Kick-off: immersion cooling tank for crypto miners

Mining sites in hot, dusty sheds have run out of what air cooling can do. We will offer them an open, unpressurised oil bath that cools their computers without fans. It is a mid-price product: cost counts, but not ahead of a tight bath. Plan for 300 a year.

**What it holds**
- 24 computers of 5 kW, fans removed: 195 x 290 mm across the flow path, 294 mm along it, 15 kg. Each has two 230 V power inputs and one network port.
- Dielectric oil, 0.8 kg/L, 2.24 kJ/kgK.

**What it connects to**
- The customer's pump and dry cooler: 200 L/min at 45 °C, 750 L in the whole loop. Flanges at the rear to EN 1092-1 PN16, DN50 in and DN65 out, each with four bolts.
- A G3/4 drain, a 400/230 V three-phase supply from the floor, and M12 floor anchors.

**Targets**
- Oil leaves at 70 °C or less. Each computer's flow is within 15% of the mean. The tank takes at most 0.2 bar.
- Computers stay covered when the pump stops. Nothing spills when the oil warms by 40 K.
- Low oil, high oil or lost flow gives an alarm and can cut the power.
- Floor space at most 3.1 x 1.25 m, with valves and feeds. Bath edge at most 700 mm high.
- One person at the front changes a computer without tools while the others run, reaching at most 800 mm in from the front face. No cover to be lifted weighs over 10 kg.
- Covers bear a leaning hand, 250 N. Cords, pipe connections and whatever a lowered computer knocks bear 100 N.
- Wetted parts stand 80 °C.
- Dry mass, with the power equipment, 200 kg, to keep freight down.

The designer's answer:

**What the brief fixes**

1. **Heat.** 200 L/min is 2.67 kg/s. 120 kW / (2.67 x 2.24) = 20 K, so oil leaves at 65 °C. The flow is enough; the work lies in sharing it.
2. **Weight.** The whole loop's 600 kg of oil, 360 kg of computers and the tank itself come to about 1.2 t. To be safe, I count about 1 t of it on the bath's floor, though part of the oil is in the pipework.

**Arranging 24 computers**

3. **Two rows of twelve, on end.** Oil then rises the way it warms. One row would be 24 x 195 = 4.7 m long, over the 3.1 m allowed. Three rows need 870 mm of bath, beyond the 800 mm reach. Slots are 196.5 mm wide and rows 292 mm apart. The body is 2486 x 746 mm.
4. **Three bays of eight.** Two 8 x 20 mm cross ties part them. Oil pushes the tops of the long walls out by about 130 N at each tie. Without ties the 16 mm rim tubes and sills would have to span 2.4 m, and would bow visibly. Round 8 mm guide rods under the ties stop a computer from straying beneath them.

**Giving every computer the same oil**

5. **Perforated floor over a shared space.** A hose to each computer would put 24 joints under oil. Instead, twelve plates stand 45 mm over the floor, with twenty 5 mm holes under each computer. Oil passes them at 0.35 m/s, which costs about 130 Pa. The warm column in a computer draws only some 18 Pa, so it hardly disturbs the shares. With 10 mm holes the drop would be 8 Pa, and the warm columns would rule.
6. **Flat pipe on the floor.** A 100 x 30 x 2 mm tube has about the bore area of DN50 and also carries the middle of the plates, except at the outer edges of the two end plates. It feeds sideways through 26 ports of 10 mm at 1.6 m/s.
7. **Plates screwed down.** 130 Pa on 0.11 m² lifts with 15 N, against about 13 N of wet plate. Empty slots get a loose blanking plate of 2 mm sheet. It weighs 8.5 N in oil, against at most 7.9 N of lift when one slot is empty; 1.5 mm sheet would leave 6.5 N. A polyester strap, hooked to a peg on the sill, lifts it by its outer edge. To lay it back, stand its free edge toward the middle of the bath and let the strap down. Each empty slot raises the pressure: with two, 155 Pa can lift a blank with 8.6 N, so from then on blanks may lift and spill the surplus.

**Holding the level**

8. **Weir along the rear.** An outlet straight from the bath would let its level follow the fill. A 2374 mm weir fixes it: 200 L/min stands 8 to 9 mm over the lip. The lip is 31 mm over the computers, and an 81.5 mm wide return chamber behind it feeds the pump. A hood over the outlet keeps air out.
9. **Sensors.** Three level switches sit in the chamber. A temperature probe passes through the weir into the hot top layer, so it also notices lost flow. All four plug into the lower power unit.

**Lids**

10. **Three lift-off lids.** Each has 2.8 kg of steel frame, 3.9 kg of 4 mm toughened glass and 0.8 kg of bars and fittings: 7.5 kg. Two lids would weigh over 11 kg each. Hinged lids would stand up in front of the power outlets. Each lid stands on four feet inside the rim, and its sides can slide on the ties. Its pulls sit on its middle line, where it hangs level; 120 mm off that line, it would tip as it rises. The right lid is turned round, which brings its earth stud nearly in line with the one on the rear wall.

**Power above, oil below**

11. **Stand at the rear.** Two 24-outlet power units face the operator, 683 mm in from the front. Each carries 60 kW: 60,000 / (1.73 x 400) = 87 A, on 125 A units. A computer's two cords take 10.9 A each, on 16 A breakers. Cords drop through one port per column. A network strip sits on top.
12. **Stand on the base, not the bath.** The hot bath grows about 1 mm at each end. It has 3 mm to the posts, and screws in slots hold it.

**Base**

13. **Welded tube frame.** Long beams are 40 x 40 x 4 mm, with legs at the ends and the middle. Half a tonne on each gives 2.06 x 1180² / 8 = 360 Nm, about 65 MPa. If the middle feet hung clear, the span would double and the stress would pass the 235 MPa yield, so they must be packed to the floor.

**Processes at 300 a year**

- Bath: 1.5 mm 304, laser cut, folded and TIG welded. No form tools; ribs stiffen the thin walls.
- Blanking plates: 2 mm 304, laser cut and folded.
- Base and stand: sawn S235 tube, MIG welded in a jig and powder coated after welding. Closed tubes have vents.
- Distribution plates and front panel: turret punched, because of their many equal holes, then folded.
- Lid frames: laser cut and folded DC01, powder coated.
- Pulls: moulded PA6. Six per tank is a small run for a mould.
- Bought: valves, flanges, drain elbow, sensors, power units, network strip, glass, straps and their pegs, seals and fasteners.

**Order of assembly**

1. Weld base and stand, then coat them.
2. Press the strap pegs into the sills of the long walls. Weld drain, weir and ducts to the open floor. Close the walls round them, then add ledges, ties with their guides, pipe brace and flanges. Leak test and pickle.
3. Set the bath down from the front and push it back, so that its drain passes under the rear beam. Screw it down.
4. Fit front panel and end covers, then sensors, valves and earth wires.
5. Mount power units, network strip and conduits.
6. Screw in the distribution plates, lay in the blanks, hook up their straps, glaze and fit the lids.
7. On site: pack the feet, anchor, pipe up, fill, load.

**Check against the brief**

- Outlet at most 70 °C: met, 65 °C.
- Connections: met. The valves' lugs take PN16 flanges DN50 and DN65 with four M16 bolts each; there are a G3/4 drain, feeds from the floor, 28 network jacks and 14 mm holes for M12 anchors.
- Flow within 15%: to be tested. Some oil leaks through the seams between plates. The rear right slot lies over the feed duct, with only 13.5 mm of room under its plate.
- At most 0.2 bar: to be tested. The ports take 0.03 bar; with bends and valve I expect about 0.06.
- Covered with the pump stopped: met. Oil can run back through the feed pipe and the probe's hole in the weir, but even with the chamber at its lowest switch the two levels settle about 15 mm over the computers, and still about 2 mm once the oil has cooled by 35 K.
- No spill at 40 K: met. 750 L grows by about 24 L; from the high switch to the cable ports there is room for 36 L.
- Alarm and power cut: sensors and trip are provided; the trip is to be tested.
- Floor space: met, 2.84 x 1.11 m over feeds, runners and the valve levers, open or shut.
- Bath edge: met, 600 mm, or 604 mm over the pulls.
- Change from the front: met, with 685 mm of reach to the outlets and network jacks, and 718 mm to the rear straps' pegs. For a rear computer, the cords of the one in front must be laid aside, and it must come forward as it rises, to clear the cords that hang from the power units. The plugs lie under 65 °C oil, so gloves are needed.
- Lid at most 10 kg: met, 7.5 kg.
- 250 N on a lid: met by calculation. The glass sees 22 MPa averaged over its width and more under the hand: 66 MPa if only a third of the width bears it, against 120 MPa for toughened glass. A tie sees 79 MPa, and 304 yields at 210 MPa. The end covers aren't shown to bear it; the end rims under them have to be worked out.
- 100 N on cords, pipes and guides: met by calculation, but for the sensor sockets and the cords' plugs. The blanking plates lie loose, and a knock on a stiff handle would tip them; a strap yields, and a plate that it tugs at drops back. At 100 N the 2 x 4 mm bar that holds the strap sees 350 Nmm / 5.3 mm³ = 66 MPa, and the 5 mm peg, pulled at its head, 600 / 12.3 = 49 MPa at the sill. Pulled upward, the peg bends the sill with 825 Nmm; if 20 mm of sheet bears that, it sees 110 MPa. By calculation the network strip's brackets (110 MPa), the guide rods (111 MPa) and the pipes' braces (about 13 MPa) bear it. So does the weir's lip: from tie to tie, without its ribs, it sees at most 100 x 786 / 4 / 100 = 197 MPa. The sensor sockets in the thin wall are to be tested. No sum covers the hold of the power plugs and RJ45 latches: their makers must confirm it, or the cords must be tied to the cable bar.
- Wetted parts at 80 °C: steel, FKM and PTFE seals (about 200 °C) and level switches (110 °C) met; cords and the blanks' straps to be tested.
- 200 kg dry: missed, about 281 kg. No single part can save 81 kg, so the buyer must be asked: may this weight stand, or is the freight worth a lighter and dearer tank?
- Mid-price: not costed; parts and hours have to be priced before release.

Other trade-offs: about 2 L stays in the return chamber below the outlet. The front panel's holes are 8 mm, which stops a fingertip short of the hot ribs 11 mm behind the panel's face; a finger would pass 19 mm holes and touch them. The small holes have only 18% of the area and let less air pass, so the panel's own temperature has to be measured. The lids keep out dust and splashes only.

design.py (build123d, millimetres) builds the pieces and their assembly, and ends with product, the parts list, where each made piece names the folder of its shop programs. Its other words: bodies: what moves as one, the first standing still; joins: how the copies of a body hold; joints: a tree, each at 0 in the pose drawn; holds_by: the pair that keeps a setting, or hand, or load; loose: taken away before the rest moves; cables: drawn only; order: each copy with the way it comes from, and how far; show: about six seconds of the product at work; carries: the load of its use; yearly: how many are made in a year; spec: the ratings, loads, sizes and flows of such a product. Part 1 of 2:

FILE: design.py
"""Single-phase immersion cooling tank for 24 mining computers, 120 kW."""
from build123d import *


LENGTH, WIDTH, HEIGHT = 2486, 746, 530
TOP = 600  # rim and lids over the floor
SHEET, SKIN = 1.5, 1.2  # liner and lids; cladding. Every bend has an inside radius of one thickness
CLEAR = {4: 4.8, 5: 5.8, 6: 7}  # clearance holes, ISO 273 coarse
CLINCH = 5.4  # hole for a self-clinching nut M4
SLOTTED = 10  # length of a screw's slot, which takes up what a weldment strays or grows
VENT = 4  # lets the air out of a tube that is welded shut

# Base
TUBE, WALL, BEAM_WALL, ANGLE_T = 40, 2, 4, 6  # beams and end members are tapped one diameter deep
DECK = 140  # top of the base
BEAM_Z = DECK - TUBE / 2
PACKING = 1.6  # room between a post and its cover; washers, picked to suit, set the cover off
FRAME_X, FRAME_Y = LENGTH / 2 - SKIN - PACKING - TUBE, WIDTH / 2 - SKIN
END_X, MEMBER_L = FRAME_X - TUBE / 2, 2 * (FRAME_Y - TUBE)
LEG_D = 80
LEG_Y = FRAME_Y - LEG_D / 2
RUNNER, FOOT = (50, 840, 12), (40, 160, 5)
ANCHOR_D, ANCHOR_EDGE = 14, 20  # for M12 floor anchors

# Liner: three bays of four columns of two miners, one bay under each lid
SLOT, TIE_T = 196.5, 8
BAY = 4 * SLOT + TIE_T
BAY_X, TIE_X = (-BAY, 0, BAY), (-BAY / 2, BAY / 2)
COLUMN_X = [x + (i - 1.5) * SLOT for x in BAY_X for i in range(4)]
COLUMNS = len(COLUMN_X)
RIB_X, MEMBER_X = [x + dx for x in BAY_X for dx in (-SLOT, SLOT)], [i * BAY / 2 for i in range(-2, 3)]
IN_X, IN_Y = BAY + 2 * SLOT, 335.5
OUT_X, OUT_Y, FLOOR = IN_X + SHEET, IN_Y + SHEET, DECK + SHEET
LINER_X, WELD_LAND = IN_X + 10, 5  # 3 clear of the posts, so that the liner is free to grow when hot
RIM = 16
SILL, RIM_Y = TOP - RIM, WIDTH / 2 - RIM  # the lids stand on the sill, inside the rim
END_RIM_X, END_RIM_Y, END_RIM_L, END_RIM_W = IN_X + 4, -46, 622, 41  # ends short of the post; carries the end cover
PORT, PORT_Z = (84, 30, 10), 560  # cable ports that pass a C19 connector: length, height, corner radius
HOLD_X, HOLD_Y, HOLD_TAB = 740, 352, (40, 20)  # liner to base
RIB_W, RIB_D, RIB_Z, WALL_RIB_L, WEIR_RIB_L = 40, 25, 150, 425, 350
WEIR_Y, WEIR_Z, WEIR_LIP = 252.5, 512, 20  # 31 over the miners; 200 l/min stand 9 over the lip and 24 under the ports
BATH_Y, BATH_W = (WEIR_Y - IN_Y) / 2, WEIR_Y + IN_Y
LEDGE, LEDGE_SCREW = (2 * IN_X - 2, 30, 4), 22
DUCT = (100, 30)  # flat tube on the floor, with the area of DN50
PAN, PAN_SLOT = (SLOT - 1, BATH_W - 7, 15), (9, CLEAR[5])  # distribution plate, with room for its bends and the welded bay
PAN_FLANGE = BATH_W - 2 * LEDGE[1] - 3
PLATE_Z, ROW = FLOOR + DUCT[1] + PAN[2], 292
TIE_H, GUIDE_PITCH = 20, 160
GUIDE_L, GUIDE_RAIL_L = SILL - TIE_H - PLATE_Z, BATH_W - 2 * LEDGE[1]
JET_D, JET_PITCH, JET_COUNT = 5, (36, 45), (4, 5)  # under each miner
BLANK, BLANK_T, BLANK_HOLE, BLANK_LUG, EYE = (193, 288, 15), 2, 16, 40, (24, 4)  # the bar over the eye is as high as the eye
STRAP, PEG, PEG_Y = (20, 1.5), (5, 6), 344.5  # lifts a blanking plate; its end is hooked to a peg on the sill, under the lid
MINER = (195, 290, 294)

# Pipework
INLET_D, OUTLET_D, PIPE_WALL = 60.3, 76.1, 2  # DN50 and DN65
INLET_X, INLET_Z, OUTLET_X, OUTLET_Z = COLUMN_X[-1], FLOOR + DUCT[0] / 2, COLUMN_X[-2], FLOOR + 46
FLANGE_Y, FLANGE_T, GASKET_T, GASKET_SET = 440, 20, 2, 1.7
PIPE_END = FLANGE_Y + FLANGE_T - 3
DN50 = dict(pipe=INLET_D, outside=165, circle=125, face=102, length=43)  # EN 1092-1 PN16; valve to EN 558 series 20
DN65 = dict(pipe=OUTLET_D, outside=185, circle=145, face=122, length=46)
BOX_L, DUCT_Z = 45, FLOOR + DUCT[1] / 2
BOX_END = WEIR_Y + SHEET + BOX_L
HEADER_L, SPRAY_D, SPRAY_PITCH, SPRAY_COUNT, SPRAY_FIRST = 2240, 10, 172, 13, 114
BRACE_T, BRACE_PAST = 4, 20
HOOD, HOOD_Z = (140, 70, 20), OUTLET_Z + 60
G34, G12, G_PITCH = 26.441, 20.955, 1.814  # ISO 228
DRAIN_D, DRAIN_WALL, DRAIN_L, DRAIN_THREAD, ELBOW_R = 26.9, 3.2, 150, 20, 57.5
DRAIN_X, DRAIN_Y, DRAIN_Z = BAY - SLOT, 388, FLOOR - ELBOW_R
ELBOW_Y = DRAIN_Y - DRAIN_L - ELBOW_R
DRAIN_BRACE, DRAIN_BRACE_Y = (160, 10), FRAME_Y - TUBE - BRACE_T  # length, height at its ends; just clear of the rear beam
SOCKET_D, SOCKET_L, SPIGOT_D = 30, 15, 26
PROBE, PROBE_D, PROBE_L = (TIE_X[1], WEIR_Z - 17), 6, 150  # passes the weir into the bath's hot top layer, under a cross tie
SENSORS = [PROBE, (COLUMN_X[7], 320), (COLUMN_X[8], 360), (BAY, WEIR_Z + 10)]  # x, z: then lowest, low and high level
SWITCH_L = 75  # puts a level switch's prism behind the sheet of oil that falls from the weir
SEAL_T, SEAL_SET = 2, 1.7
PLAY = 0.2  # round a pipe in its hole

# Cladding
COVER_TOP, COVER_RETURN, COVER_HEM = 45, 30, 20
COVER_SCREW_X, COVER_SCREW_Y = 1220, 150
SPACER_Y = 250  # holds the foot of a cover off the base
PANEL_L, PANEL_Z, PANEL_TOP, PANEL_SIDE = LENGTH - 2 * COVER_RETURN - 2, 104, 33, 20
PANEL_H = SILL - SHEET - PANEL_Z
GRILLE_D, GRILLE_PITCH, GRILLE_COUNT, GRILLE_Z = 8, (38, 37), (62, 10), 350  # keeps fingers off the hot ribs
PANEL_SCREW_X = [390 * i for i in range(-3, 4)]
SILL_SCREW_X, SILL_SCREW_Y = RIB_X, -347

# Lids
LID, LIFT = (BAY - 2, 2 * RIM_Y - 4, 15), 130  # its sides lie over the cross ties and end sills, and slide on them
WINDOW, WINDOW_R = (604, 586), 5
PANE = (624, 632, 4)
SPONGE = (604, 9, 3.2)  # squeezed to 2.25
STANDOFF_D, STANDOFF_L = 7.1, 10
GLAZING_X, GLAZING_Y = (-285, -95, 95, 285), 322
BAR_W, BAR_TAB = 38, 9
LID_FOOT_X, LID_FOOT_Y = 378, 344
PULL_X, PULL_Y = 346, 0  # on the lid's middle line, where it hangs level
PULL, CUP, PULL_WALL, PULL_LIP = (40, 130, 3.5), (34, 112, 20), 2.5, 9  # pocket and finger lip
ARM_W, ARM_L, ARM_SLOT, BARB, PULL_PLAY = 12, 16, 2, 0.8, 0.3

# Stand
POST_D, POST_Z, STAND_TOP, CAP_T = 100, 75, 1082, 2  # welded to the base's ends and legs
STAND_Y = FRAME_Y - PACKING
POST_X, POST_Y = FRAME_X + TUBE / 2, STAND_Y - POST_D / 2
RAIL, RAIL_TOPS, RAIL_WALL = (60, 30), (STAND_TOP, 910), 1.5
RAIL_Y = STAND_Y - RAIL[0] / 2
CABLE_BAR, CABLE_BAR_Z = 20, 820
RAIL_VENT_X = FRAME_X / 2  # where the bending is least
MOUNT, MOUNT_X, MOUNT_Z = (75, 300, 5), 922, 880
BRACKET, BRACKET_X, BRACKET_Z = (40, 150, 4), 650, STAND_TOP - 25  # hold the strip from behind

# Power distribution
PDU, EAR, EAR_SCREW_Z = (1816, RAIL[0], 85), (36, 2), 34
EAR_SCREW_X = (919, 935)
PDU_Z = [z + PDU[2] / 2 + 2 for z in RAIL_TOPS]  # each hangs by its slotted ears, just clear of its rail
FACE_Y = STAND_Y - PDU[1]
BANK_X, OUTLET_PITCH, BREAKER_OFFSET = (-355, -47, 480, 785), 36, 152
SOCKET_X = [x + (i - 2.5) * OUTLET_PITCH for x in BANK_X for i in range(6)] + [-580]  # the last is the service outlet
C19_BOSS, C19_WELL, C19_DEPTH = (20, 28), (28, 36), 19  # IEC 60320 C19, upright
C19_PINS, C19_BLADE = [(4, -6.5), (4, 6.5), (-4, 0)], (2, 6)  # line, neutral, earth; the blades lie along the long side
RJ45 = (11.9, 6.8)  # IEC 60603-7, its latch slots
DISPLAY_X, DISPLAY = 124, (56, 38)
JACKS = [(195 + 16 * i, z) for z in (-8, 10) for i in range(4)]
STRIP, STRIP_X = (1610, 58, 44), 72
STRIP_Y, STRIP_Z = STAND_Y - STRIP[1], PDU_Z[0] + (PDU[2] + STRIP[2]) / 2
STRIP_JACKS = [(-708, 0), (-668, 0)] + [(x, z) for z in (-7, 7) for x in [*range(90, 171, 20), *range(570, 753, 26)]]  # 24 miners, two PDUs, uplink, one spare
PLUG_L, GLAND_L, FEED_D = 42, 22, 32
CONDUIT_D, CONDUIT_T, BAND_X = 45, 0.6, -1050
CORRUGATION, GROOVE, CONDUIT_R = 16, 2, 150  # pitch, depth, bend radius
EARTHS = [(-MOUNT_X, STAND_Y + MOUNT[2], 1020), (RIB_X[0], OUT_Y + RIB_D, 470), (COLUMN_X[2], FRAME_Y, BEAM_Z)]
STUD_L, STUD_FLANGE, PALM, LUG_L, EARTH_D = 16, 1, 2, 24, 7.5  # M6 stud; lug and wire of 16 mm2
BOND_X = (TIE_X[0] - 32, TIE_X[1] - 32, TIE_X[1] + 32)  # studs inside the rear wall for the lids' earth leads

# Each miner: column, row (1 is the rear), its two outlets (PDU, number) and the colours of their cords
Y, K = "Yellow", "Black"
LOAD = [(1, 1, (0, 0, Y), (0, 3, Y)), (1, -1, (1, 3, Y), (0, 1, K)), (2, 1, (0, 4, Y), (0, 5, Y)), (3, 1, (0, 6, Y), (0, 7, Y)),
        (4, 1, (1, 8, Y), (1, 9, Y)), (6, 1, (0, 8, K), (0, 10, K)), (6, -1, (1, 6, K), (0, 14, K)), (9, 1, (1, 18, K), (1, 22, K))]

UP, DOWN = (Align.CENTER, Align.CENTER, Align.MIN), (Align.CENTER, Align.CENTER, Align.MAX)
FRONT = Plane.XZ  # sketches seen from the front; the normal points to -y


def folded(t, *corners):
    """Section of a bent sheet, from the corners of its middle line."""
    with BuildSketch() as section:
        with BuildLine():
            FilletPolyline(*corners, radius=1.5 * t)
        trace(line_width=t)
    return section.sketch


def channel(width, left, right, t):
    """Section of a U by its outside sizes; the back of the web lies on y = 0."""
    x = (width - t) / 2
    return folded(t, (-x, left), (-x, t / 2), (x, t / 2), (x, right))


def tray(length, width, depth, t):
    """A sheet with four edges folded down, its top at z = 0."""
    with BuildPart() as p:
        for plane, across, along in ((Plane.XZ, length, width), (Plane.YZ, width, length)):
            with BuildSketch(plane):
                add(channel(across, depth, depth, t), rotation=180)
            extrude(amount=along / 2 - 2 * t, both=True)
    return p.part


def box_tube(plane, w, h, length, wall=WALL):
    with BuildPart() as p:
        with BuildSketch(plane):
            RectangleRounded(w, h, 2 * wall)
            RectangleRounded(w - 2 * wall, h - 2 * wall, wall, mode=Mode.SUBTRACT)
        extrude(amount=length / 2, both=True)
    return p.part


def holes(plane, points, d, depth):
    """Bores that go in behind a plane."""
    with BuildPart() as p:
        with BuildSketch(plane):
            with Locations(*points):
                Circle(d / 2)
        extrude(amount=-depth)
    return p.part


def cut(*tools):
    add(tools, mode=Mode.SUBTRACT)


# ---- Base

BEAM_TAPS = [(x, FRAME_Y - TUBE / 2 - HOLD_Y) for x in (-HOLD_X, HOLD_X)]


def make_beam():
    with BuildPart() as p:
        add(box_tube(Plane.YZ, TUBE, TUBE, 2 * FRAME_X, BEAM_WALL))
        cut(holes(FRONT.offset(TUBE / 2), [(x, 0) for x in PANEL_SCREW_X], 4, BEAM_WALL),  # M4
            holes(Plane.XY.offset(TUBE / 2), BEAM_TAPS, 4, BEAM_WALL))
    return p.part


def make_cross_member():
    with BuildPart() as p:
        add(box_tube(Plane.XZ, TUBE, TUBE, MEMBER_L))
        cut(holes(Plane.XY.offset(WALL - TUBE / 2), [(0, 0)], VENT, WALL))
    return p.part


def make_end_member():
    """An angle: z = 0 carries the tank's floor, x = 0 is tapped M6 for a cover."""
    with BuildPart() as p:
        with BuildSketch(Plane.XZ):
            Rectangle(TUBE, ANGLE_T, align=Align.MIN)
            Rectangle(ANGLE_T, TUBE, align=Align.MIN)
        extrude(amount=MEMBER_L / 2, both=True)
        cut(holes(Plane.YZ.offset(ANGLE_T), [(y, TUBE / 2) for y in (-SPACER_Y, SPACER_Y)], 6, ANGLE_T))
    return p.part


def leg_length(foot):
    return DECK - TUBE - foot[2]


def make_leg(foot):
    with BuildPart() as p:
        add(box_tube(Plane.XY, TUBE, LEG_D, leg_length(foot)))
        cut(holes(FRONT.offset(WALL - LEG_D / 2), [(0, 0)], VENT, WALL))
    return p.part


def anchors(foot):
    """Only outside the tank is there room to drill the floor."""
    y = foot[1] / 2 - ANCHOR_EDGE
    return [(0, -y), (0, y)] if foot == RUNNER else [(0, -y)]


def make_foot(foot):
    with BuildPart() as p:
        with BuildSketch():
            Rectangle(*foot[:2])
            with Locations(*anchors(foot)):
                Circle(ANCHOR_D / 2, mode=Mode.SUBTRACT)
        extrude(amount=foot[2])
    return p.part


# ---- Stand

POST_L = STAND_TOP - CAP_T - POST_Z
MOUNT_TAPS = [(x - MOUNT_X, z + dz - MOUNT_Z) for x in EAR_SCREW_X for z in PDU_Z for dz in (-EAR_SCREW_Z, EAR_SCREW_Z)]


def make_post():
    return box_tube(Plane.XY, TUBE, POST_D, POST_L)


def make_post_cap():
    with BuildPart() as p:
        with BuildSketch():
            RectangleRounded(TUBE, POST_D, 2 * WALL)
        extrude(amount=CAP_T)
    return p.part


def make_rail(w, h, wall):
    with BuildPart() as p:
        add(box_tube(Plane.YZ, w, h, 2 * FRAME_X, wall))
        cut(holes(Plane.XY.offset(wall - h / 2), [(RAIL_VENT_X, 0)], VENT, wall))
    return p.part


def make_pdu_plate():
    """The right one; the left one is turned over."""
    with BuildPart() as p:
        with BuildSketch():
            with Locations((0, MOUNT[1] / 2)):
                RectangleRounded(*MOUNT[:2], 3)
            with Locations(*MOUNT_TAPS):
                Circle(2.5, mode=Mode.SUBTRACT)  # M5
        extrude(amount=MOUNT[2])
    return p.part


def make_strip_bracket():
    with BuildPart() as p:
        with BuildSketch():
            with Locations((0, BRACKET[1] / 2)):
                RectangleRounded(*BRACKET[:2], 3)
            with Locations((0, STRIP_Z - BRACKET_Z)):
                SlotOverall(SLOTTED, CLEAR[5], rotation=90, mode=Mode.SUBTRACT)
        extrude(amount=BRACKET[2])
    return p.part


# ---- Liner, in the tank's own frame

def make_floor():
    """The walls stand on it, fillet welded; its slotted tabs are screwed to the beams."""
    with BuildPart() as p:
        with BuildSketch():
            Rectangle(2 * LINER_X, 2 * (OUT_Y + WELD_LAND))
            with GridLocations(2 * HOLD_X, 2 * HOLD_Y, 2, 2):
                Rectangle(*HOLD_TAB)
                SlotOverall(SLOTTED, CLEAR[4], mode=Mode.SUBTRACT)
            with Locations((DRAIN_X, ELBOW_Y)):
                Circle(DRAIN_D / 2 + PLAY, mode=Mode.SUBTRACT)
        extrude(amount=SHEET)
    return p.part


def long_wall(side):
    """Its top is folded out as the sill, into which the strap pegs are pressed."""
    y, z = side * (IN_Y + SHEET / 2), SILL - SHEET / 2
    with BuildPart() as p:
        with BuildSketch(Plane.YZ):
            add(folded(SHEET, (y, FLOOR), (y, z), (side * (WIDTH / 2 - SHEET), z)))
        extrude(amount=LINER_X, both=True)
        cut(holes(Plane.XY.offset(SILL), [(x, side * PEG_Y) for x in COLUMN_X], PEG[0], SHEET))
    return p.part


def make_front_wall():
    with BuildPart() as p:
        add(long_wall(-1))
        cut(holes(Plane.XY.offset(SILL), [(x, SILL_SCREW_Y) for x in SILL_SCREW_X], CLEAR[4], SHEET))
    return p.part


def make_rear_wall():
    stubs = [(INLET_X, INLET_Z, INLET_D), (OUTLET_X, OUTLET_Z, OUTLET_D)] + [(x, z, SPIGOT_D) for x, z in SENSORS]
    with BuildPart() as p:
        add(long_wall(1))
        with BuildSketch(FRONT.offset(-IN_Y)):
            with Locations(*[(x, PORT_Z) for x in COLUMN_X]):
                RectangleRounded(*PORT)
            for x, z, d in stubs:
                with Locations((x, z)):
                    Circle(d / 2 + PLAY)
        extrude(amount=-SHEET, mode=Mode.SUBTRACT)
    return p.part


def make_end_wall():
    """Stands between the long walls; its top is folded out as the end of the sill."""
    x, z = IN_X + SHEET / 2, SILL - SHEET / 2
    with BuildPart() as p:
        with BuildSketch(Plane.XZ):
            add(folded(SHEET, (x, FLOOR), (x, z), (LINER_X, z)))
        extrude(amount=IN_Y, both=True)
    return p.part


def make_end_rim():
    """An angle that stands on the end sill: the lid's side is x = 0, the sill z = 0."""
    top = RIM - SKIN
    with BuildPart() as p:
        with BuildSketch(Plane.XZ):
            add(folded(SHEET, (SHEET / 2, 0), (SHEET / 2, top - SHEET / 2), (END_RIM_W, top - SHEET / 2)))
        extrude(amount=END_RIM_L / 2, both=True)
        cut(holes(Plane.XY.offset(top), [(COVER_SCREW_X - END_RIM_X, y) for y in (-COVER_SCREW_Y, COVER_SCREW_Y)], CLINCH, SHEET))
    return p.part


def make_rib(length):
    with BuildPart() as p:
        with BuildSketch():
            add(channel(RIB_W, RIB_D, RIB_D, SHEET))
        extrude(amount=length / 2, both=True)
    return p.part


def make_rim():
    return box_tube(Plane.YZ, RIM, RIM, 2 * LINER_X, SHEET)


def make_weir():
    y, z = WEIR_Y + SHEET / 2, WEIR_Z - SHEET / 2
    with BuildPart() as p:
        with BuildSketch(Plane.YZ):
            add(folded(SHEET, (y, FLOOR), (y, z), (WEIR_Y + WEIR_LIP, z)))
        extrude(amount=IN_X, both=True)
        with BuildSketch(FRONT.offset(-WEIR_Y)):
            with Locations((INLET_X, FLOOR)):  # from the inlet box into the feed duct
                Rectangle(DUCT[0] - 4 * PIPE_WALL, DUCT[1] - PIPE_WALL, align=(Align.CENTER, Align.MIN))
            with Locations(PROBE):
                Circle(PROBE_D / 2 + 1)
        extrude(amount=-SHEET, mode=Mode.SUBTRACT)
    return p.part


def make_ledge():
    """Welded to a wall at y = 0; the distribution plates are screwed to it."""
    with BuildPart() as p:
        with BuildSketch():
            Rectangle(*LEDGE[:2], align=(Align.CENTER, Align.MIN))
            with Locations(*[(x, LEDGE_SCREW) for x in COLUMN_X]):
                Circle(2, mode=Mode.SUBTRACT)  # M4
        extrude(amount=-LEDGE[2])
    return p.part


def make_vortex_breaker():
    """The upright leg is welded to the wall at y = 0; the flat leg's top is z = 0."""
    length, flat, upright = HOOD
    with BuildPart() as p:
        with BuildSketch(Plane.YZ):
            add(folded(SHEET, (SHEET / 2, upright), (SHEET / 2, -SHEET / 2), (flat, -SHEET / 2)))
        extrude(amount=length / 2, both=True)
    return p.part


def make_tie():
    """Holds the long walls together and bears the sides of two lids; its foot steadies the weir."""
    with BuildPart() as p:
        with BuildSketch(Plane.YZ):
            with Locations((0, SILL)):
                Rectangle(2 * IN_Y, TIE_H, align=(Align.CENTER, Align.MAX))
            with Locations((WEIR_Y, WEIR_Z)):
                Rectangle(WEIR_LIP, SILL - WEIR_Z, align=Align.MIN)
        extrude(amount=TIE_T / 2, both=True)
    return p.part


def make_guide_rod():
    """As thick as the cross tie above it, so that no miner can stray under the tie."""
    with BuildPart() as p:
        Cylinder(TIE_T / 2, GUIDE_L, align=UP)
    return p.part


def make_guide_rail():
    """Holds the feet of the guide rods, and shuts the gap between two bays' plates."""
    return make_plain(TIE_T, GUIDE_RAIL_L, PAN[2])


def make_pipe(d, length):
    return make_ring(d, d - 2 * PIPE_WALL, length)


def make_duct(length, mitre):
    """Runs from x = -length to the origin, through which it is mitred at 45 degrees; mitre is +1 or -1."""
    with BuildPart() as p:
        with Locations(((DUCT[0] - length) / 2, 0, 0)):
            add(box_tube(Plane.YZ, *DUCT, length + DUCT[0], PIPE_WALL))
        split(bisect_by=Plane(origin=(0, 0, 0), z_dir=(-1, mitre, 0)))
    return p.part


SPRAY_X = [-SPRAY_FIRST - i * SPRAY_PITCH for i in range(SPRAY_COUNT)]
FEED_L, INLET_L, OUTLET_L = WEIR_Y - BATH_Y, PIPE_END - BOX_END + 3, PIPE_END - IN_Y + 3


def make_distribution_pipe():
    with BuildPart() as p:
        add(make_duct(HEADER_L, -1))
        cut(holes(FRONT.offset(DUCT[0] / 2), [(x, 0) for x in SPRAY_X], SPRAY_D, DUCT[0]))
    return p.part


def make_pipe_cap():
    with BuildPart() as p:
        with BuildSketch():
            RectangleRounded(*DUCT, 2 * PIPE_WALL)
        extrude(amount=SHEET)
    return p.part

def make_inlet_box():
    """Stands on the floor behind the weir, and leads the oil from the round inlet down into the flat duct."""
    return box_tube(Plane.XY, DUCT[0], DUCT[0], BOX_L, PIPE_WALL)


def make_box_plate():
    with BuildPart() as p:
        with BuildSketch():
            RectangleRounded(DUCT[0], DUCT[0], 2 * PIPE_WALL)
            Circle(INLET_D / 2 + PLAY, mode=Mode.SUBTRACT)
        extrude(amount=SHEET)
    return p.part


def make_brace():
    """Cradles both pipes; it is welded to a wall rib and stands on the rear beam, which takes the weight of the valves."""
    with BuildPart() as p:
        with BuildSketch(FRONT):
            with Locations((OUTLET_X - BRACE_PAST, DECK)):
                Rectangle(INLET_X - OUTLET_X + 2 * BRACE_PAST, OUTLET_Z - DECK, align=Align.MIN)
            for x, z, d in ((INLET_X, INLET_Z, INLET_D), (OUTLET_X, OUTLET_Z, OUTLET_D)):
                with Locations((x, z)):
                    Circle(d / 2 + PLAY, mode=Mode.SUBTRACT)
        extrude(amount=BRACE_T)
    return p.part

def make_drain_pipe():
    """From the elbow in the bath's floor, under the rear beam, to a G3/4 thread."""
    with BuildPart() as p:
        Cylinder(G34 / 2, DRAIN_THREAD, align=DOWN)
        with Locations((0, 0, -DRAIN_THREAD)):
            Cylinder(DRAIN_D / 2, DRAIN_L - DRAIN_THREAD, align=DOWN)
        chamfer(p.edges().sort_by(Axis.Z)[-1], 1.2)
        Hole(DRAIN_D / 2 - DRAIN_WALL)
    return p.part


def make_drain_brace():
    """A gusset under the floor, next to the rear wall; it keeps the loads on the drain valve off the elbow's seam."""
    half, end = DRAIN_BRACE[0] / 2, DECK - DRAIN_BRACE[1]
    with BuildPart() as p:
        with BuildSketch(FRONT):
            Polygon((half, DECK), (-half, DECK), (-half, end), (-BRACE_PAST, DRAIN_Z), (BRACE_PAST, DRAIN_Z), (half, end), align=None)
            with Locations((0, DRAIN_Z)):
                Circle(DRAIN_D / 2 + PLAY, mode=Mode.SUBTRACT)
        extrude(amount=BRACE_T)
    return p.part


def make_sensor_socket():
    with BuildPart() as p:
        Cylinder(SOCKET_D / 2, SOCKET_L, align=UP)
        chamfer(p.edges().sort_by(Axis.Z)[-1], 0.5)
        Cylinder(SPIGOT_D / 2, SHEET, align=DOWN)
        Hole(G12 / 2)  # G1/2
    return p.part


def make_distribution_plate():
    """Its flat ends are screwed to the ledges, or the oil would lift it; its flanges lie on the distribution pipe."""
    with BuildPart() as p:
        with BuildSketch(Plane.XZ):
            add(channel(PAN[0], PAN[2], PAN[2], SHEET), rotation=180)
        extrude(amount=PAN_FLANGE / 2, both=True)
        Box(PAN[0] - 4 * SHEET, PAN[1], SHEET, align=DOWN)
        with BuildSketch():
            with GridLocations(0, BATH_W - 2 * LEDGE_SCREW, 1, 2):
                SlotOverall(*PAN_SLOT, rotation=90)
        extrude(amount=-SHEET, mode=Mode.SUBTRACT)
        with GridLocations(0, ROW, 1, 2):
            with GridLocations(*JET_PITCH, *JET_COUNT):
                Hole(JET_D / 2)
    return p.part


def make_blanking_plate():
    """Fills an empty slot and shuts its jets by its weight; a strap is sewn through the eye in its lug, and the hole clears a plate screw."""
    width, length, lip = BLANK
    back = (length - BLANK_T) / 2
    with BuildPart() as p:
        with BuildSketch(FRONT.offset(length / 2)):
            add(channel(width, lip, lip, BLANK_T))
        extrude(amount=2 * BLANK_T - length)
        with BuildSketch(Plane.YZ):
            add(folded(BLANK_T, (0, BLANK_T / 2), (back, BLANK_T / 2), (back, lip)))
        extrude(amount=BLANK_LUG / 2, both=True)
        with BuildSketch(FRONT.offset(-length / 2)):
            with Locations((0, lip - 1.5 * EYE[1])):
                SlotOverall(*EYE)
        extrude(amount=BLANK_T, mode=Mode.SUBTRACT)
        cut(holes(Plane.XY.offset(BLANK_T), [(0, (BATH_W - ROW) / 2 - LEDGE_SCREW)], BLANK_HOLE, BLANK_T))
    return p.part


def make_strap(row):
    """In its plate's own frame: sewn round the bar over the eye, with a buttonhole for the peg; a rear one passes over the weir."""
    width, t = STRAP
    bar_y, bar_z = (BLANK[1] - BLANK_T) / 2, BLANK[2] - EYE[1] / 2
    peg, top = PEG_Y - row * BATH_Y - ROW / 2, SILL - PLATE_Z + t / 2
    bends = [(bar_y, WEIR_Z + 5 - PLATE_Z), (peg - 9, top)] if row > 0 else [(bar_y, top)]
    with BuildPart() as p:
        with BuildSketch(Plane.YZ):
            with Locations((bar_y, bar_z)):
                RectangleRounded(BLANK_T + 2 * t, EYE[1] + 2 * t, t / 2)
                Rectangle(BLANK_T, EYE[1], mode=Mode.SUBTRACT)
            add(folded(t, (bar_y, BLANK[2] + t / 2), *bends, (peg + 7, top)))
        extrude(amount=width / 2, both=True)
        cut(holes(Plane.XY.offset(top + t / 2), [(0, peg)], PEG[0], t))
    return p.part


# ---- Cladding

def make_front_panel():
    """Its face lies on y = 0, its lower edge on z = 0."""
    with BuildPart() as p:
        with BuildSketch():
            add(channel(PANEL_L, PANEL_SIDE, PANEL_SIDE, SKIN))
        extrude(amount=PANEL_H - 2 * SKIN)
        with BuildSketch(Plane.YZ):
            add(folded(SKIN, (SKIN / 2, 0), (SKIN / 2, PANEL_H - SKIN / 2), (PANEL_TOP, PANEL_H - SKIN / 2)))
        extrude(amount=PANEL_L / 2 - 2 * SKIN, both=True)
        with Locations(*[(x, SILL_SCREW_Y + WIDTH / 2, PANEL_H) for x in SILL_SCREW_X]):
            Hole(CLINCH / 2, SKIN)
        with BuildSketch(FRONT):
            with Locations((0, GRILLE_Z - PANEL_Z)):
                with GridLocations(*GRILLE_PITCH, *GRILLE_COUNT):
                    Circle(GRILLE_D / 2)
            with Locations(*[(x, BEAM_Z - PANEL_Z) for x in PANEL_SCREW_X]):
                Circle(CLEAR[4] / 2)
        extrude(amount=-SKIN, mode=Mode.SUBTRACT)
    return p.part


def make_end_cover(side):
    """In the tank's own frame; the top flange ends at the post."""
    face, bottom, half, notch = LENGTH / 2, TOP - HEIGHT, WIDTH / 2, POST_Y - POST_D / 2 - PACKING
    x, y = face - SKIN / 2, half - SKIN / 2
    with BuildPart() as p:
        with BuildSketch(Plane.XY.offset(bottom + 2 * SKIN)):
            add(folded(SKIN, (face - COVER_RETURN, -y), (x, -y), (x, y), (face - COVER_RETURN, y)))
        extrude(amount=HEIGHT - 4 * SKIN)
        with BuildSketch(Plane.XZ):
            add(folded(SKIN, (x, TOP / 2), (x, bottom + SKIN / 2), (face - COVER_HEM, bottom + SKIN / 2)))
        extrude(amount=half - 2 * SKIN, both=True)
        with BuildSketch(FRONT.offset(-notch)):
            add(folded(SKIN, (x, TOP / 2), (x, TOP - SKIN / 2), (face - COVER_TOP, TOP - SKIN / 2)))
        extrude(amount=notch + half - 2 * SKIN)
        with Locations((face - COVER_TOP, -half, SILL)):  # carries the line of the rim on to the corner
            Box(COVER_TOP - COVER_RETURN, SKIN, RIM - 2 * SKIN, align=Align.MIN)
        with BuildSketch(Plane.XY.offset(TOP)):
            with Locations(*[(COVER_SCREW_X, END_RIM_Y + y) for y in (-COVER_SCREW_Y, COVER_SCREW_Y)]):
                SlotOverall(SLOTTED, CLEAR[4])
        extrude(amount=-SKIN, mode=Mode.SUBTRACT)
        cut(holes(Plane.YZ.offset(face), [(y, BEAM_Z) for y in (-SPACER_Y, SPACER_Y)], CLEAR[6], SKIN))
        if side < 0:
            mirror(about=Plane.YZ, mode=Mode.REPLACE)
    return p.part


# ---- Lids: the top of the frame is z = 0

GLAZING = [(x, y) for y in (-GLAZING_Y, GLAZING_Y) for x in GLAZING_X]
LID_FEET = [(x, y) for y in (-LID_FOOT_Y, LID_FOOT_Y) for x in (-LID_FOOT_X, LID_FOOT_X)]


def make_lid_frame():
    with BuildPart() as p:
        add(tray(*LID, SHEET))
        with BuildSketch():
            RectangleRounded(*WINDOW, WINDOW_R)
            with Locations((-PULL_X, PULL_Y), (PULL_X, PULL_Y)):
                RectangleRounded(CUP[0] + 2 * PULL_PLAY, CUP[1] + 2 * PULL_PLAY, 3)
            with Locations(*GLAZING, *LID_FEET):
                Circle(STANDOFF_D / 2)
        extrude(amount=-SHEET, mode=Mode.SUBTRACT)
    return p.part


def make_glazing_bar():
    """Clamps the pane; the tabs at its ends keep it from sliding."""
    with BuildPart() as p:
        with BuildSketch(FRONT.offset(-WINDOW[1] / 2)):
            add(channel(PANE[0] + 6 * SHEET, BAR_TAB, BAR_TAB, SHEET))
        extrude(amount=-BAR_W)
        with Locations(*[(x, GLAZING_Y) for x in GLAZING_X]):
            Hole(CLEAR[4] / 2)
    return p.part


def make_glazing_strip():
    """Soft self-adhesive nitrile sponge: four frame the window under the lid, and two on each glazing bar press back as hard."""
    return make_plain(*SPONGE)


def pull_pocket():
    """The room for the fingers, open at the top."""
    with BuildPart() as p:
        with BuildSketch(Plane.XY.offset(PULL[2])):
            with Locations((-PULL_LIP / 2, 0)):
                RectangleRounded(CUP[0] - 2 * PULL_WALL - PULL_LIP, CUP[1] - 2 * PULL_WALL + 0.3, 2)
        extrude(amount=PULL_WALL - PULL[2] - CUP[2], taper=2)
        fillet(p.edges().group_by(Axis.Z)[0], 0.8)
    return p.part


def make_pull():
    """Recessed pull with a finger lip on +x; an arm in each end wall snaps under the lid."""
    end, grip = CUP[1] / 2, SHEET + 0.4
    with BuildPart() as p:
        with BuildSketch():
            RectangleRounded(*PULL[:2], 4)
        extrude(amount=2, taper=1)
        extrude(p.faces().sort_by(Axis.Z)[-1], amount=PULL[2] - 2, taper=40)
        with BuildSketch():
            RectangleRounded(*CUP[:2], 3)
        extrude(amount=-CUP[2], taper=2)
        cut(pull_pocket())
        with BuildSketch(Plane.XY.offset(-CUP[2])):  # under the lip; it also drains the pocket
            with Locations((CUP[0] / 2 - PULL_WALL - 0.4, 0)):
                RectangleRounded(PULL_LIP + 2, CUP[1] - 2 * PULL_WALL - 1.4, 1, align=(Align.MAX, Align.CENTER))
        extrude(amount=CUP[2], taper=1, mode=Mode.SUBTRACT)
        for side in (-1, 1):
            with BuildSketch(Plane((-PULL_LIP / 2, side * end, 0), x_dir=(side, 0, 0), z_dir=(0, -side, 0))):
                Rectangle(ARM_W + 2 * ARM_SLOT, ARM_L, align=(Align.CENTER, Align.MAX))
                with Locations((0, -grip)):
                    Rectangle(ARM_W, ARM_L, align=(Align.CENTER, Align.MAX), mode=Mode.SUBTRACT)
            extrude(amount=2 * PULL_WALL, taper=1, mode=Mode.SUBTRACT)
            with BuildSketch(Plane.YZ.offset(-PULL_LIP / 2)):
                tip = side * (end + PULL_PLAY + BARB)
                Polygon((side * (end - 1), -grip), (tip, -grip), (tip, -grip - 1), (side * (end - 1), -grip - 8), align=None)
            extrude(amount=ARM_W / 2 - 0.5, both=True)
    return p.part


# ---- Bought parts

def make_plain(length, width, height):
    with BuildPart() as p:
        Box(length, width, height)
    return p.part


def make_ring(outside, bore, height):
    with BuildPart() as p:
        Cylinder(outside / 2, height, align=UP)
        Hole(bore / 2)
    return p.part


def make_screw(d, length, head_d, head_h, key=0, dome=0):
    with BuildPart() as p:
        Cylinder(head_d / 2, head_h, align=UP)
        fillet(p.edges().sort_by(Axis.Z)[-1], dome or 0.1 * d)
        Cylinder(d / 2, length, align=DOWN)
        if key:
            with BuildSketch(Plane.XY.offset(head_h)):
                RegularPolygon(key / 2, 6, major_radius=False)
            extrude(amount=-0.6 * head_h, mode=Mode.SUBTRACT)
    return p.part


def make_hexagon(flats, height, d, length=0):
    """A bolt, or without a length a nut."""
    with BuildPart() as p:
        with BuildSketch():
            RegularPolygon(flats / 2, 6, major_radius=False)
        extrude(amount=height)
        if length:
            Cylinder(d / 2, length, align=DOWN)
        else:
            Hole(d / 2)
    return p.part


def make_spacer():
    with BuildPart() as p:
        add(make_hexagon(10, TUBE, 6, 10))
        cut(holes(Plane.XY.offset(TUBE), [(0, 0)], 6, 12))
    return p.part


def make_drain_elbow():
    """Its upper mouth is the origin; it turns toward +y."""
    with BuildPart() as p:
        with BuildSketch():
            Circle(DRAIN_D / 2)
            Circle(DRAIN_D / 2 - DRAIN_WALL, mode=Mode.SUBTRACT)
        revolve(axis=Axis((0, ELBOW_R, 0), (1, 0, 0)), revolution_arc=90)
    return p.part


def make_drain_plug():
    with BuildPart() as p:
        Cylinder(G34 / 2, 12, align=DOWN)
        with BuildSketch():
            RegularPolygon(6, 6, major_radius=False)
        extrude(amount=-6, mode=Mode.SUBTRACT)
    return p.part


def make_clinch_nut(d, outside, height, shank):
    with BuildPart() as p:
        Cylinder(outside / 2, height, align=UP)
        Cylinder(shank / 2, 0.9, align=DOWN)
        Hole(d / 2)
    return p.part


def make_earth_stud():
    with BuildPart() as p:
        Cylinder(6, STUD_FLANGE, align=UP)
        Cylinder(3, STUD_L, align=UP)
    return p.part


def make_ring_terminal():
    with BuildPart() as p:
        with BuildSketch():
            Circle(6)
            Rectangle(13, 12, align=(Align.MIN, Align.CENTER))
            Circle(3.2, mode=Mode.SUBTRACT)
        extrude(amount=PALM)
        with Locations(Location((LUG_L, 0, EARTH_D / 2), (0, 90, 0))):
            Cylinder(EARTH_D / 2, 11, align=DOWN)
    return p.part


def make_grommet():
    with BuildPart() as p:
        with BuildSketch():
            RectangleRounded(*PORT)
        extrude(amount=SHEET / 2, both=True)
        for side in (-1, 1):
            with BuildSketch(Plane.XY.offset(side * SHEET / 2)):
                RectangleRounded(PORT[0] + 7, PORT[1] + 7, PORT[2] + 3.5)
            extrude(amount=side * 2)
        with BuildSketch():
            RectangleRounded(PORT[0] - 3, PORT[1] - 3, PORT[2] - 1.5)
        extrude(amount=2 * SHEET, both=True, mode=Mode.SUBTRACT)
    return p.part


def bolt_circle(dn):
    return PolarLocations(dn["circle"] / 2, 4, 45)


def make_flange(dn, thickness=FLANGE_T):
    """A flat-faced flange, or its full-face gasket."""
    with BuildPart() as p:
        add(make_ring(dn["outside"], dn["pipe"] + 2 * PLAY, thickness))  # the standard's bores are 61.5 and 77.5, and the weld fills them
        with bolt_circle(dn):
            Hole(9)
    return p.part


def make_butterfly_body(dn):
    """The pipe runs along z, the stem along y."""
    with BuildPart() as p:
        with BuildSketch():
            Circle(dn["face"] / 2)
            for angle in (45, 135):
                SlotCenterToCenter(dn["circle"], 32, rotation=angle)
            Rectangle(32, 120, align=(Align.CENTER, Align.MIN))
            Circle(dn["pipe"] / 2 - PIPE_WALL, mode=Mode.SUBTRACT)
            with bolt_circle(dn):
                Circle(8, mode=Mode.SUBTRACT)  # M16
        extrude(amount=dn["length"] / 2, both=True)
        with Locations(Location((0, 120, 0), (-90, 0, 0))):
            Cylinder(32, 8, align=UP)  # notch plate
        cut(holes(FRONT.offset(dn["pipe"] / 2 + 10), [(0, 0)], 10.1, 200))
    return p.part


def make_butterfly_disc(dn):
    """Drawn open."""
    with BuildPart() as p:
        Sphere(dn["pipe"] / 2 - PIPE_WALL - 0.05)
        Box(6, 100, 100, mode=Mode.INTERSECT)
        add(holes(FRONT.offset(dn["pipe"] / 2 + 9), [(0, 0)], 10, dn["pipe"] / 2 + 140))
        with BuildSketch(FRONT.offset(-128.1)):
            SlotCenterPoint((0, 94), (0, 0), 24)
        extrude(amount=-12)
    return p.part


def make_drain_body():
    """The pipe runs along z, the stem along y."""
    with BuildPart() as p:
        with BuildSketch():
            RegularPolygon(16, 6, major_radius=False)
        extrude(amount=31, both=True)
        add(holes(FRONT, [(0, 0)], 15, 32))
        Hole(10)
        with Locations((0, 0, -24), (0, 0, 24)):
            Cylinder(G34 / 2, 14, mode=Mode.SUBTRACT)
        Sphere(14.1, mode=Mode.SUBTRACT)
        cut(holes(FRONT, [(0, 0)], 8.2, 32))
    return p.part


def make_drain_ball():
    """Drawn shut."""
    with BuildPart() as p:
        Sphere(14)
        add(holes(FRONT, [(0, 0)], 8, 46))
        cut(holes(Plane.YZ.offset(15), [(0, 0)], 20, 30))
        with BuildSketch(FRONT.offset(-43)):
            SlotCenterPoint((-42, 0), (0, 0), 16)
        extrude(amount=-5)
    return p.part


def make_sensor(d, reach):
    """G1/2 body with its stem in the oil and a cable boss outside."""
    with BuildPart() as p:
        add(make_hexagon(27, 10, G12, 14))
        Cylinder(d / 2, reach, align=DOWN)
        Cylinder(7, 30, align=UP)
    return p.part


def make_miner():
    """Stands on end without its fans; the oil rises between the fins and through the supply."""
    with BuildPart() as p:
        with BuildSketch():
            RectangleRounded(*MINER[:2], 3)
            with Locations((0, -35)):
                with GridLocations(56, 18, 3, 10):
                    Rectangle(46, 12, mode=Mode.SUBTRACT)
            with Locations((0, 95)):
                with GridLocations(56, 0, 3, 1):
                    Circle(19, mode=Mode.SUBTRACT)
        extrude(amount=MINER[2])
        Box(MINER[0] - 16, MINER[1] - 16, 10, align=UP, mode=Mode.SUBTRACT)
    return p.part


def make_pdu():
    """Four banks of six outlets with a breaker each, and a fused service outlet; the face is y = 0."""
    with BuildPart() as p:
        Box(*PDU, align=(Align.CENTER, Align.MIN, Align.CENTER))
        fillet(p.edges().filter_by(Axis.X), 2)
        with BuildSketch(FRONT.offset(-PDU[1])):
            with GridLocations(PDU[0], 0, 2, 1):
                RectangleRounded(2 * EAR[0], PDU[2] - 4, 5)
            with Locations(*[(s * x, z) for s in (-1, 1) for x in EAR_SCREW_X for z in (-EAR_SCREW_Z, EAR_SCREW_Z)]):
                SlotOverall(SLOTTED, CLEAR[5], mode=Mode.SUBTRACT)
        extrude(amount=EAR[1])
        with BuildSketch(FRONT):  # seams round the modules, and the sunk screws of the end caps
            for x, width in [(x, 6 * OUTLET_PITCH + 14) for x in BANK_X] + [(x - BREAKER_OFFSET, 58) for x in BANK_X] + [(175, 190)]:
                with Locations((x, 0)):
                    Rectangle(width, 74)
                    Rectangle(width - 3, 71, mode=Mode.SUBTRACT)
            with GridLocations(PDU[0] - 12, PDU[2] - 15, 2, 2):
                Circle(2.5)
        extrude(amount=-1, mode=Mode.SUBTRACT)
        with BuildSketch(FRONT):
            with Locations(*[(x, 0) for x in SOCKET_X]):
                RectangleRounded(*C19_WELL, 5)
                RectangleRounded(*C19_BOSS, 3, mode=Mode.SUBTRACT)
                with Locations(*C19_PINS):
                    Rectangle(*C19_BLADE)
            with Locations(*JACKS):
                Rectangle(*RJ45)
        extrude(amount=-C19_DEPTH, mode=Mode.SUBTRACT)
        cut(holes(Plane.YZ.offset(14 - PDU[0] / 2), [(PDU[1] / 2, 0)], 40, 14))  # M40 x 1.5 for the feed
    return p.part


def make_breakers():
    """The six rockers of a bank."""
    with BuildPart() as p:
        with BuildSketch(FRONT):
            Rectangle(4, 60)
            with GridLocations(22, 22, 2, 3):
                Rectangle(19, 17)
        extrude(amount=3)
    return p.part


def make_strip():
    with BuildPart() as p:
        Box(*STRIP, align=(Align.CENTER, Align.MIN, Align.CENTER))
        fillet(p.edges().filter_by(Axis.X), 2)
        with BuildSketch(FRONT):
            with Locations((-535, 0), (320, 0)):
                with GridLocations(38, 0, 6, 1):  # IEC 60320 C13
                    RectangleRounded(30, 23, 4)
                    RectangleRounded(23, 15.8, 3, mode=Mode.SUBTRACT)
                    with Locations((-7, -2), (0, 2), (7, -2)):
                        Rectangle(2, 4)
            with Locations(*STRIP_JACKS):
                Rectangle(*RJ45)
        extrude(amount=-18, mode=Mode.SUBTRACT)
        with Locations((35, 0, 0)):  # seam
            Box(1.5, 2, STRIP[2], mode=Mode.SUBTRACT)
        cut(holes(FRONT.offset(8 - STRIP[1]), [(-BRACKET_X, 0), (BRACKET_X, 0)], 5, 8))  # M5 nuts that slide in a slot in its back
    return p.part


def make_plug():
    """IEC 60320 C20; the earth blade is 3 longer, and makes first."""
    with BuildPart() as p:
        with BuildSketch(FRONT):
            RectangleRounded(C19_WELL[0] + 1, C19_WELL[1] + 1, 5)
        extrude(amount=PLUG_L - 18, taper=6)
        add(holes(FRONT.offset(PLUG_L), [(0, 0)], 14, 20))
        with BuildSketch(FRONT):
            RectangleRounded(C19_WELL[0] - 1, C19_WELL[1] - 1, 4.5)
            RectangleRounded(C19_BOSS[0] + 1, C19_BOSS[1] + 1, 3.5, mode=Mode.SUBTRACT)
        extrude(amount=1 - C19_DEPTH)
        for pin, length in zip(C19_PINS, (14, 14, 17)):
            with BuildSketch(FRONT):
                with Locations(pin):
                    Rectangle(*C19_BLADE)
            extrude(amount=-length)
    return p.part


def conduit_route(level):
    """From the gland along the rail, past the post and down to the floor."""
    z, lying = PDU_Z[level], RAIL_TOPS[level] + CONDUIT_D / 2 + 2
    past = [[(-1295, RAIL_Y, lying + 14), (-1500, 470, 700), (-1530, 480, 200), (-1530, 480, 0)],
            [(-1180, 402, lying), (-1330, 402, lying), (-1465, 402, 500), (-1465, 402, 0)]][level]
    with BuildLine() as route:
        FilletPolyline((-(PDU[0] + GLAND_L) / 2, RAIL_Y, z), (-960, RAIL_Y, z), (BAND_X + 20, RAIL_Y, lying), (BAND_X - 30, RAIL_Y, lying), *past, radius=CONDUIT_R)
    return route.wire()

def make_conduit(level):
    route = conduit_route(level)
    n = 2 * round(route.length / CORRUGATION)
    rings = [Plane(route @ (i / n), x_dir=(route % (i / n)).cross(Vector(0, 1, 0)), z_dir=route % (i / n)) for i in range(n + 1)]
    outer, inner = ([Wire.make_circle(CONDUIT_D / 2 - wall - GROOVE * (i % 2), ring) for i, ring in enumerate(rings)] for wall in (0, CONDUIT_T))
    skins = [face for wires in (outer, inner) for face in Shell.make_loft(wires, ruled=True).faces()]
    return Solid(Shell(skins + [Face(outer[end], [inner[end]]) for end in (0, -1)]))


def make_gland():
    with BuildPart() as p:
        Cylinder(26, GLAND_L, align=UP)
        Cylinder(20, 12, align=DOWN)
        Hole(FEED_D / 2)
        with Locations((0, 0, GLAND_L)):
            Hole(CONDUIT_D / 2, GLAND_L / 2)
    return p.part


def make_band():
    """Cable tie round a rail and its conduit; the rail's top is z = 0."""
    with BuildPart() as p:
        with BuildSketch(Plane.YZ) as loop:
            with Locations((0, -RAIL[1] / 2)):
                RectangleRounded(*RAIL, 2 * RAIL_WALL)
            with Locations((0, CONDUIT_D / 2 + 2)):
                Circle(CONDUIT_D / 2 + 0.2)
            inside = make_hull()
            offset(amount=1.6)
            add(inside, mode=Mode.SUBTRACT)
        extrude(amount=3.8, both=True)
    return p.part


# ---- Places

def at(point, z, x=None):
    return Plane(point, x_dir=x, z_dir=z).location


def rear(x, y, z):
    """Own z to the rear, own y up."""
    return at((x, y, z), (0, 1, 0), (-1, 0, 0))


SIDES = (-1, 1)
OVER, ROUND = Rot(0, 180, 0), Rot(0, 0, 180)
LIDS = [Pos(-BAY, 0, TOP), Pos(0, 0, TOP), Pos(BAY, 0, TOP) * ROUND]
PANE_EDGES = [Rot(0, 0, 90 * i) * Pos(0, s * (span + SPONGE[1] + 2) / 2) for i, span in enumerate(WINDOW[::-1]) for s in SIDES]
PANE_PADS = [edge * Pos(0, s * i * (SPONGE[1] + 2)) for s, edge in zip(SIDES, PANE_EDGES) for i in (0, 1)]
SLOTS = {(c, r): Pos(COLUMN_X[c], BATH_Y + r * ROW / 2, PLATE_Z) * Rot(0, 0, 90 - 90 * r) for c in range(COLUMNS) for r in SIDES}
EMPTY = [s for s in SLOTS if s not in [m[:2] for m in LOAD]]
CORDS = [(*m[:2], i, *cord) for m in LOAD for i, cord in zip(SIDES, m[2:])]
OUTLETS = {colour: [cord[3:5] for cord in CORDS if cord[5] == colour] for colour in (Y, K)}

OUTLETS[K].append((1, -1))  # the lower PDU's service outlet feeds the network strip
PIPES = [(INLET_X, INLET_Z, DN50), (OUTLET_X, OUTLET_Z, DN65)]
VALVE_AT = [(x, FLANGE_Y + FLANGE_T + GASKET_SET + dn["length"] / 2, z) for x, z, dn in PIPES]
DRAIN_AT = (DRAIN_X, DRAIN_Y + 19, DRAIN_Z)
SENSOR_Y = OUT_Y + SOCKET_L + SEAL_SET
COVER_SCREWS = [(s * COVER_SCREW_X, END_RIM_Y + y) for s in SIDES for y in (-COVER_SCREW_Y, COVER_SCREW_Y)]
CLADDING_SCREWS = ([at((x, -WIDTH / 2, BEAM_Z), (0, -1, 0)) for x in PANEL_SCREW_X] + [Pos(x, SILL_SCREW_Y, SILL) for x in SILL_SCREW_X]
                   + [Pos(*xy, TOP) for xy in COVER_SCREWS])
RIB_MID = RIB_Z + WALL_RIB_L / 2
WALL_RIBS = ([Pos(x, s * (OUT_Y + RIB_D), RIB_MID) * Rot(0, 0, 90 + 90 * s) for s in SIDES for x in RIB_X]
             + [Pos(s * (OUT_X + RIB_D), 0, RIB_MID) * Rot(0, 0, 90 * s) for s in SIDES])
GUIDES = [(x, BATH_Y + (r * ROW + s * GUIDE_PITCH) / 2, PLATE_Z) for x in TIE_X for r in SIDES for s in SIDES]
BONDS = ([at((x, IN_Y, PORT_Z), (0, -1, 0), (0, 0, -1)) for x in BOND_X]  # both ends of the lids' earth leads; own x is the way the lead leaves
         + [at((lid * Pos(LID_FOOT_X, 0, -SHEET)).position, (0, 0, -1), (0, 1, 0)) for lid in LIDS])
STUDS = [rear(*e) for e in EARTHS] + BONDS
TERMINALS = [rear(*e) * Pos(0, 0, STUD_FLANGE + i * PALM) * Rot(0, 0, 180 * i) for e in EARTHS for i in (0, 1)] + [place * Pos(0, 0, STUD_FLANGE) for place in BONDS]
COVER_SEATS = [at((s * FRAME_X, y, BEAM_Z), (s, 0, 0)) for s in SIDES for y in (-SPACER_Y, SPACER_Y)]
SIDEWAYS = Rot(0, 0, -90)  # the outlet valve lies on its side, so that the two levers never meet

if __name__ == "__main__":
    beam, cross_member, end_leg, middle_leg = make_beam(), make_cross_member(), make_leg(RUNNER), make_leg(FOOT)
    runner, foot_plate, post_cap, rail, pdu_plate = make_foot(RUNNER), make_foot(FOOT), make_post_cap(), make_rail(*RAIL, RAIL_WALL), make_pdu_plate()
    end_member, post, strip_bracket = make_end_member(), make_post(), make_strip_bracket()
    end_wall, end_rim, wall_rib, weir_rib, rim = make_end_wall(), make_end_rim(), make_rib(WALL_RIB_L), make_rib(WEIR_RIB_L), make_rim()
    ledge, tie, guide_rod, guide_rail, socket = make_ledge(), make_tie(), make_guide_rod(), make_guide_rail(), make_sensor_socket()
    pan, blank, lid_frame, glazing_bar = make_distribution_plate(), make_blanking_plate(), make_lid_frame(), make_glazing_bar()
    pane, glazing_strip, pull = make_plain(*PANE), make_glazing_strip(), make_pull()
    strap_peg, front_strap, rear_strap = make_screw(PEG[0], PEG[1] + SHEET, 8, 2), make_strap(-1), make_strap(1)
    standoff, lid_foot, m5x10 = make_ring(STANDOFF_D, 4, STANDOFF_L), make_ring(STANDOFF_D, 4, RIM), make_screw(5, 10, 9.5, 2.75, 3, 2.2)
    m4x6, m4x8, m5 = make_screw(4, 6, 7.6, 2.2, 2.5, 1.8), make_screw(4, 8, 7.6, 2.2, 2.5, 1.8), make_screw(5, 8, 9.5, 2.75, 3, 2.2)
    m6, m16, gland = make_screw(6, 10, 10.5, 3.3, 4, 2.6), make_hexagon(24, 10, 16, 40), make_gland()
    washer, spacer = make_ring(12, 6.4, PACKING), make_spacer()
    nut, clinch_m4 = make_hexagon(10, 7, 6), make_clinch_nut(4, 7.9, 2, CLINCH)
    stud, terminal, grommet, seal, level_switch = make_earth_stud(), make_ring_terminal(), make_grommet(), make_ring(28, 21.2, SEAL_T), make_sensor(10, SWITCH_L)
    pdu, breakers, display, plug, band, miner = make_pdu(), make_breakers(), make_plain(DISPLAY[0], 2, DISPLAY[1]), make_plug(), make_band(), make_miner()
    assembly = Compound(children=[
        *[Pos(0, s * (FRAME_Y - TUBE / 2), BEAM_Z) * Rot(0, 0, 90 + 90 * s) * beam for s in SIDES],  # Beam
        *[Pos(x, 0, BEAM_Z) * cross_member for x in MEMBER_X],  # Cross member
        *[Pos(s * FRAME_X, 0, DECK) * OVER * Rot(0, 0, 90 - 90 * s) * end_member for s in SIDES],  # End member
        *[Pos(x * END_X, s * LEG_Y, RUNNER[2] + leg_length(RUNNER) / 2) * Rot(0, 0, 90 + 90 * s) * end_leg for x in SIDES for s in SIDES],  # End leg
        *[Pos(0, s * LEG_Y, FOOT[2] + leg_length(FOOT) / 2) * Rot(0, 0, 90 + 90 * s) * middle_leg for s in SIDES],  # Middle leg
        *[Pos(s * END_X, 0, 0) * runner for s in SIDES],  # Runner
        *[Pos(0, s * LEG_Y, 0) * Rot(0, 0, 90 + 90 * s) * foot_plate for s in SIDES],  # Foot plate
        *[Pos(s * POST_X, POST_Y, POST_Z + POST_L / 2) * post for s in SIDES],  # Post
        *[Pos(s * POST_X, POST_Y, STAND_TOP - CAP_T) * post_cap for s in SIDES],  # Post cap
        *[Pos(0, RAIL_Y, z - RAIL[1] / 2) * rail for z in RAIL_TOPS],  # Rail
        Pos(0, RAIL_Y, CABLE_BAR_Z) * make_rail(CABLE_BAR, CABLE_BAR, WALL),  # Cable bar-1
        *[at((s * MOUNT_X, STAND_Y + MOUNT[2] * (s > 0), MOUNT_Z), (0, -s, 0), (s, 0, 0)) * pdu_plate for s in SIDES],  # PDU plate
        *[rear(STRIP_X + s * BRACKET_X, STAND_Y, BRACKET_Z) * strip_bracket for s in SIDES],  # Strip bracket
        *[Rot(0, 0, 90 - 90 * s) * end_wall for s in SIDES],  # End wall
        *[Pos(s * END_RIM_X, END_RIM_Y, SILL) * Rot(0, 0, 90 - 90 * s) * end_rim for s in SIDES],  # End rim
        *[place * wall_rib for place in WALL_RIBS],  # Wall rib
        *[Pos(0, s * (RIM_Y + RIM / 2), SILL + RIM / 2) * rim for s in SIDES],  # Rim
        *[Pos(x, WEIR_Y + SHEET + RIB_D, RIB_Z + WEIR_RIB_L / 2) * ROUND * weir_rib for x in RIB_X],  # Weir rib
        *[Pos(0, BATH_Y + s * BATH_W / 2, PLATE_Z - SHEET) * Rot(0, 0, 90 + 90 * s) * ledge for s in SIDES],  # Ledge
        *[Pos(x, 0, 0) * tie for x in TIE_X],  # Cross tie
        *[Pos(place) * guide_rod for place in GUIDES],  # Guide rod
        *[Pos(x, BATH_Y, PLATE_Z - PAN[2] / 2) * guide_rail for x in TIE_X],  # Guide rail
        rear(INLET_X, PIPE_END - INLET_L, INLET_Z) * make_pipe(INLET_D, INLET_L),  # Inlet pipe-1
        rear(INLET_X, BOX_END, INLET_Z) * make_box_plate(),  # Box plate-1
        rear(INLET_X, BOX_END - BOX_L / 2, INLET_Z) * make_inlet_box(),  # Inlet box-1
        Pos(INLET_X, BATH_Y, DUCT_Z) * Rot(0, 0, -90) * make_duct(FEED_L, 1),  # Feed duct-1
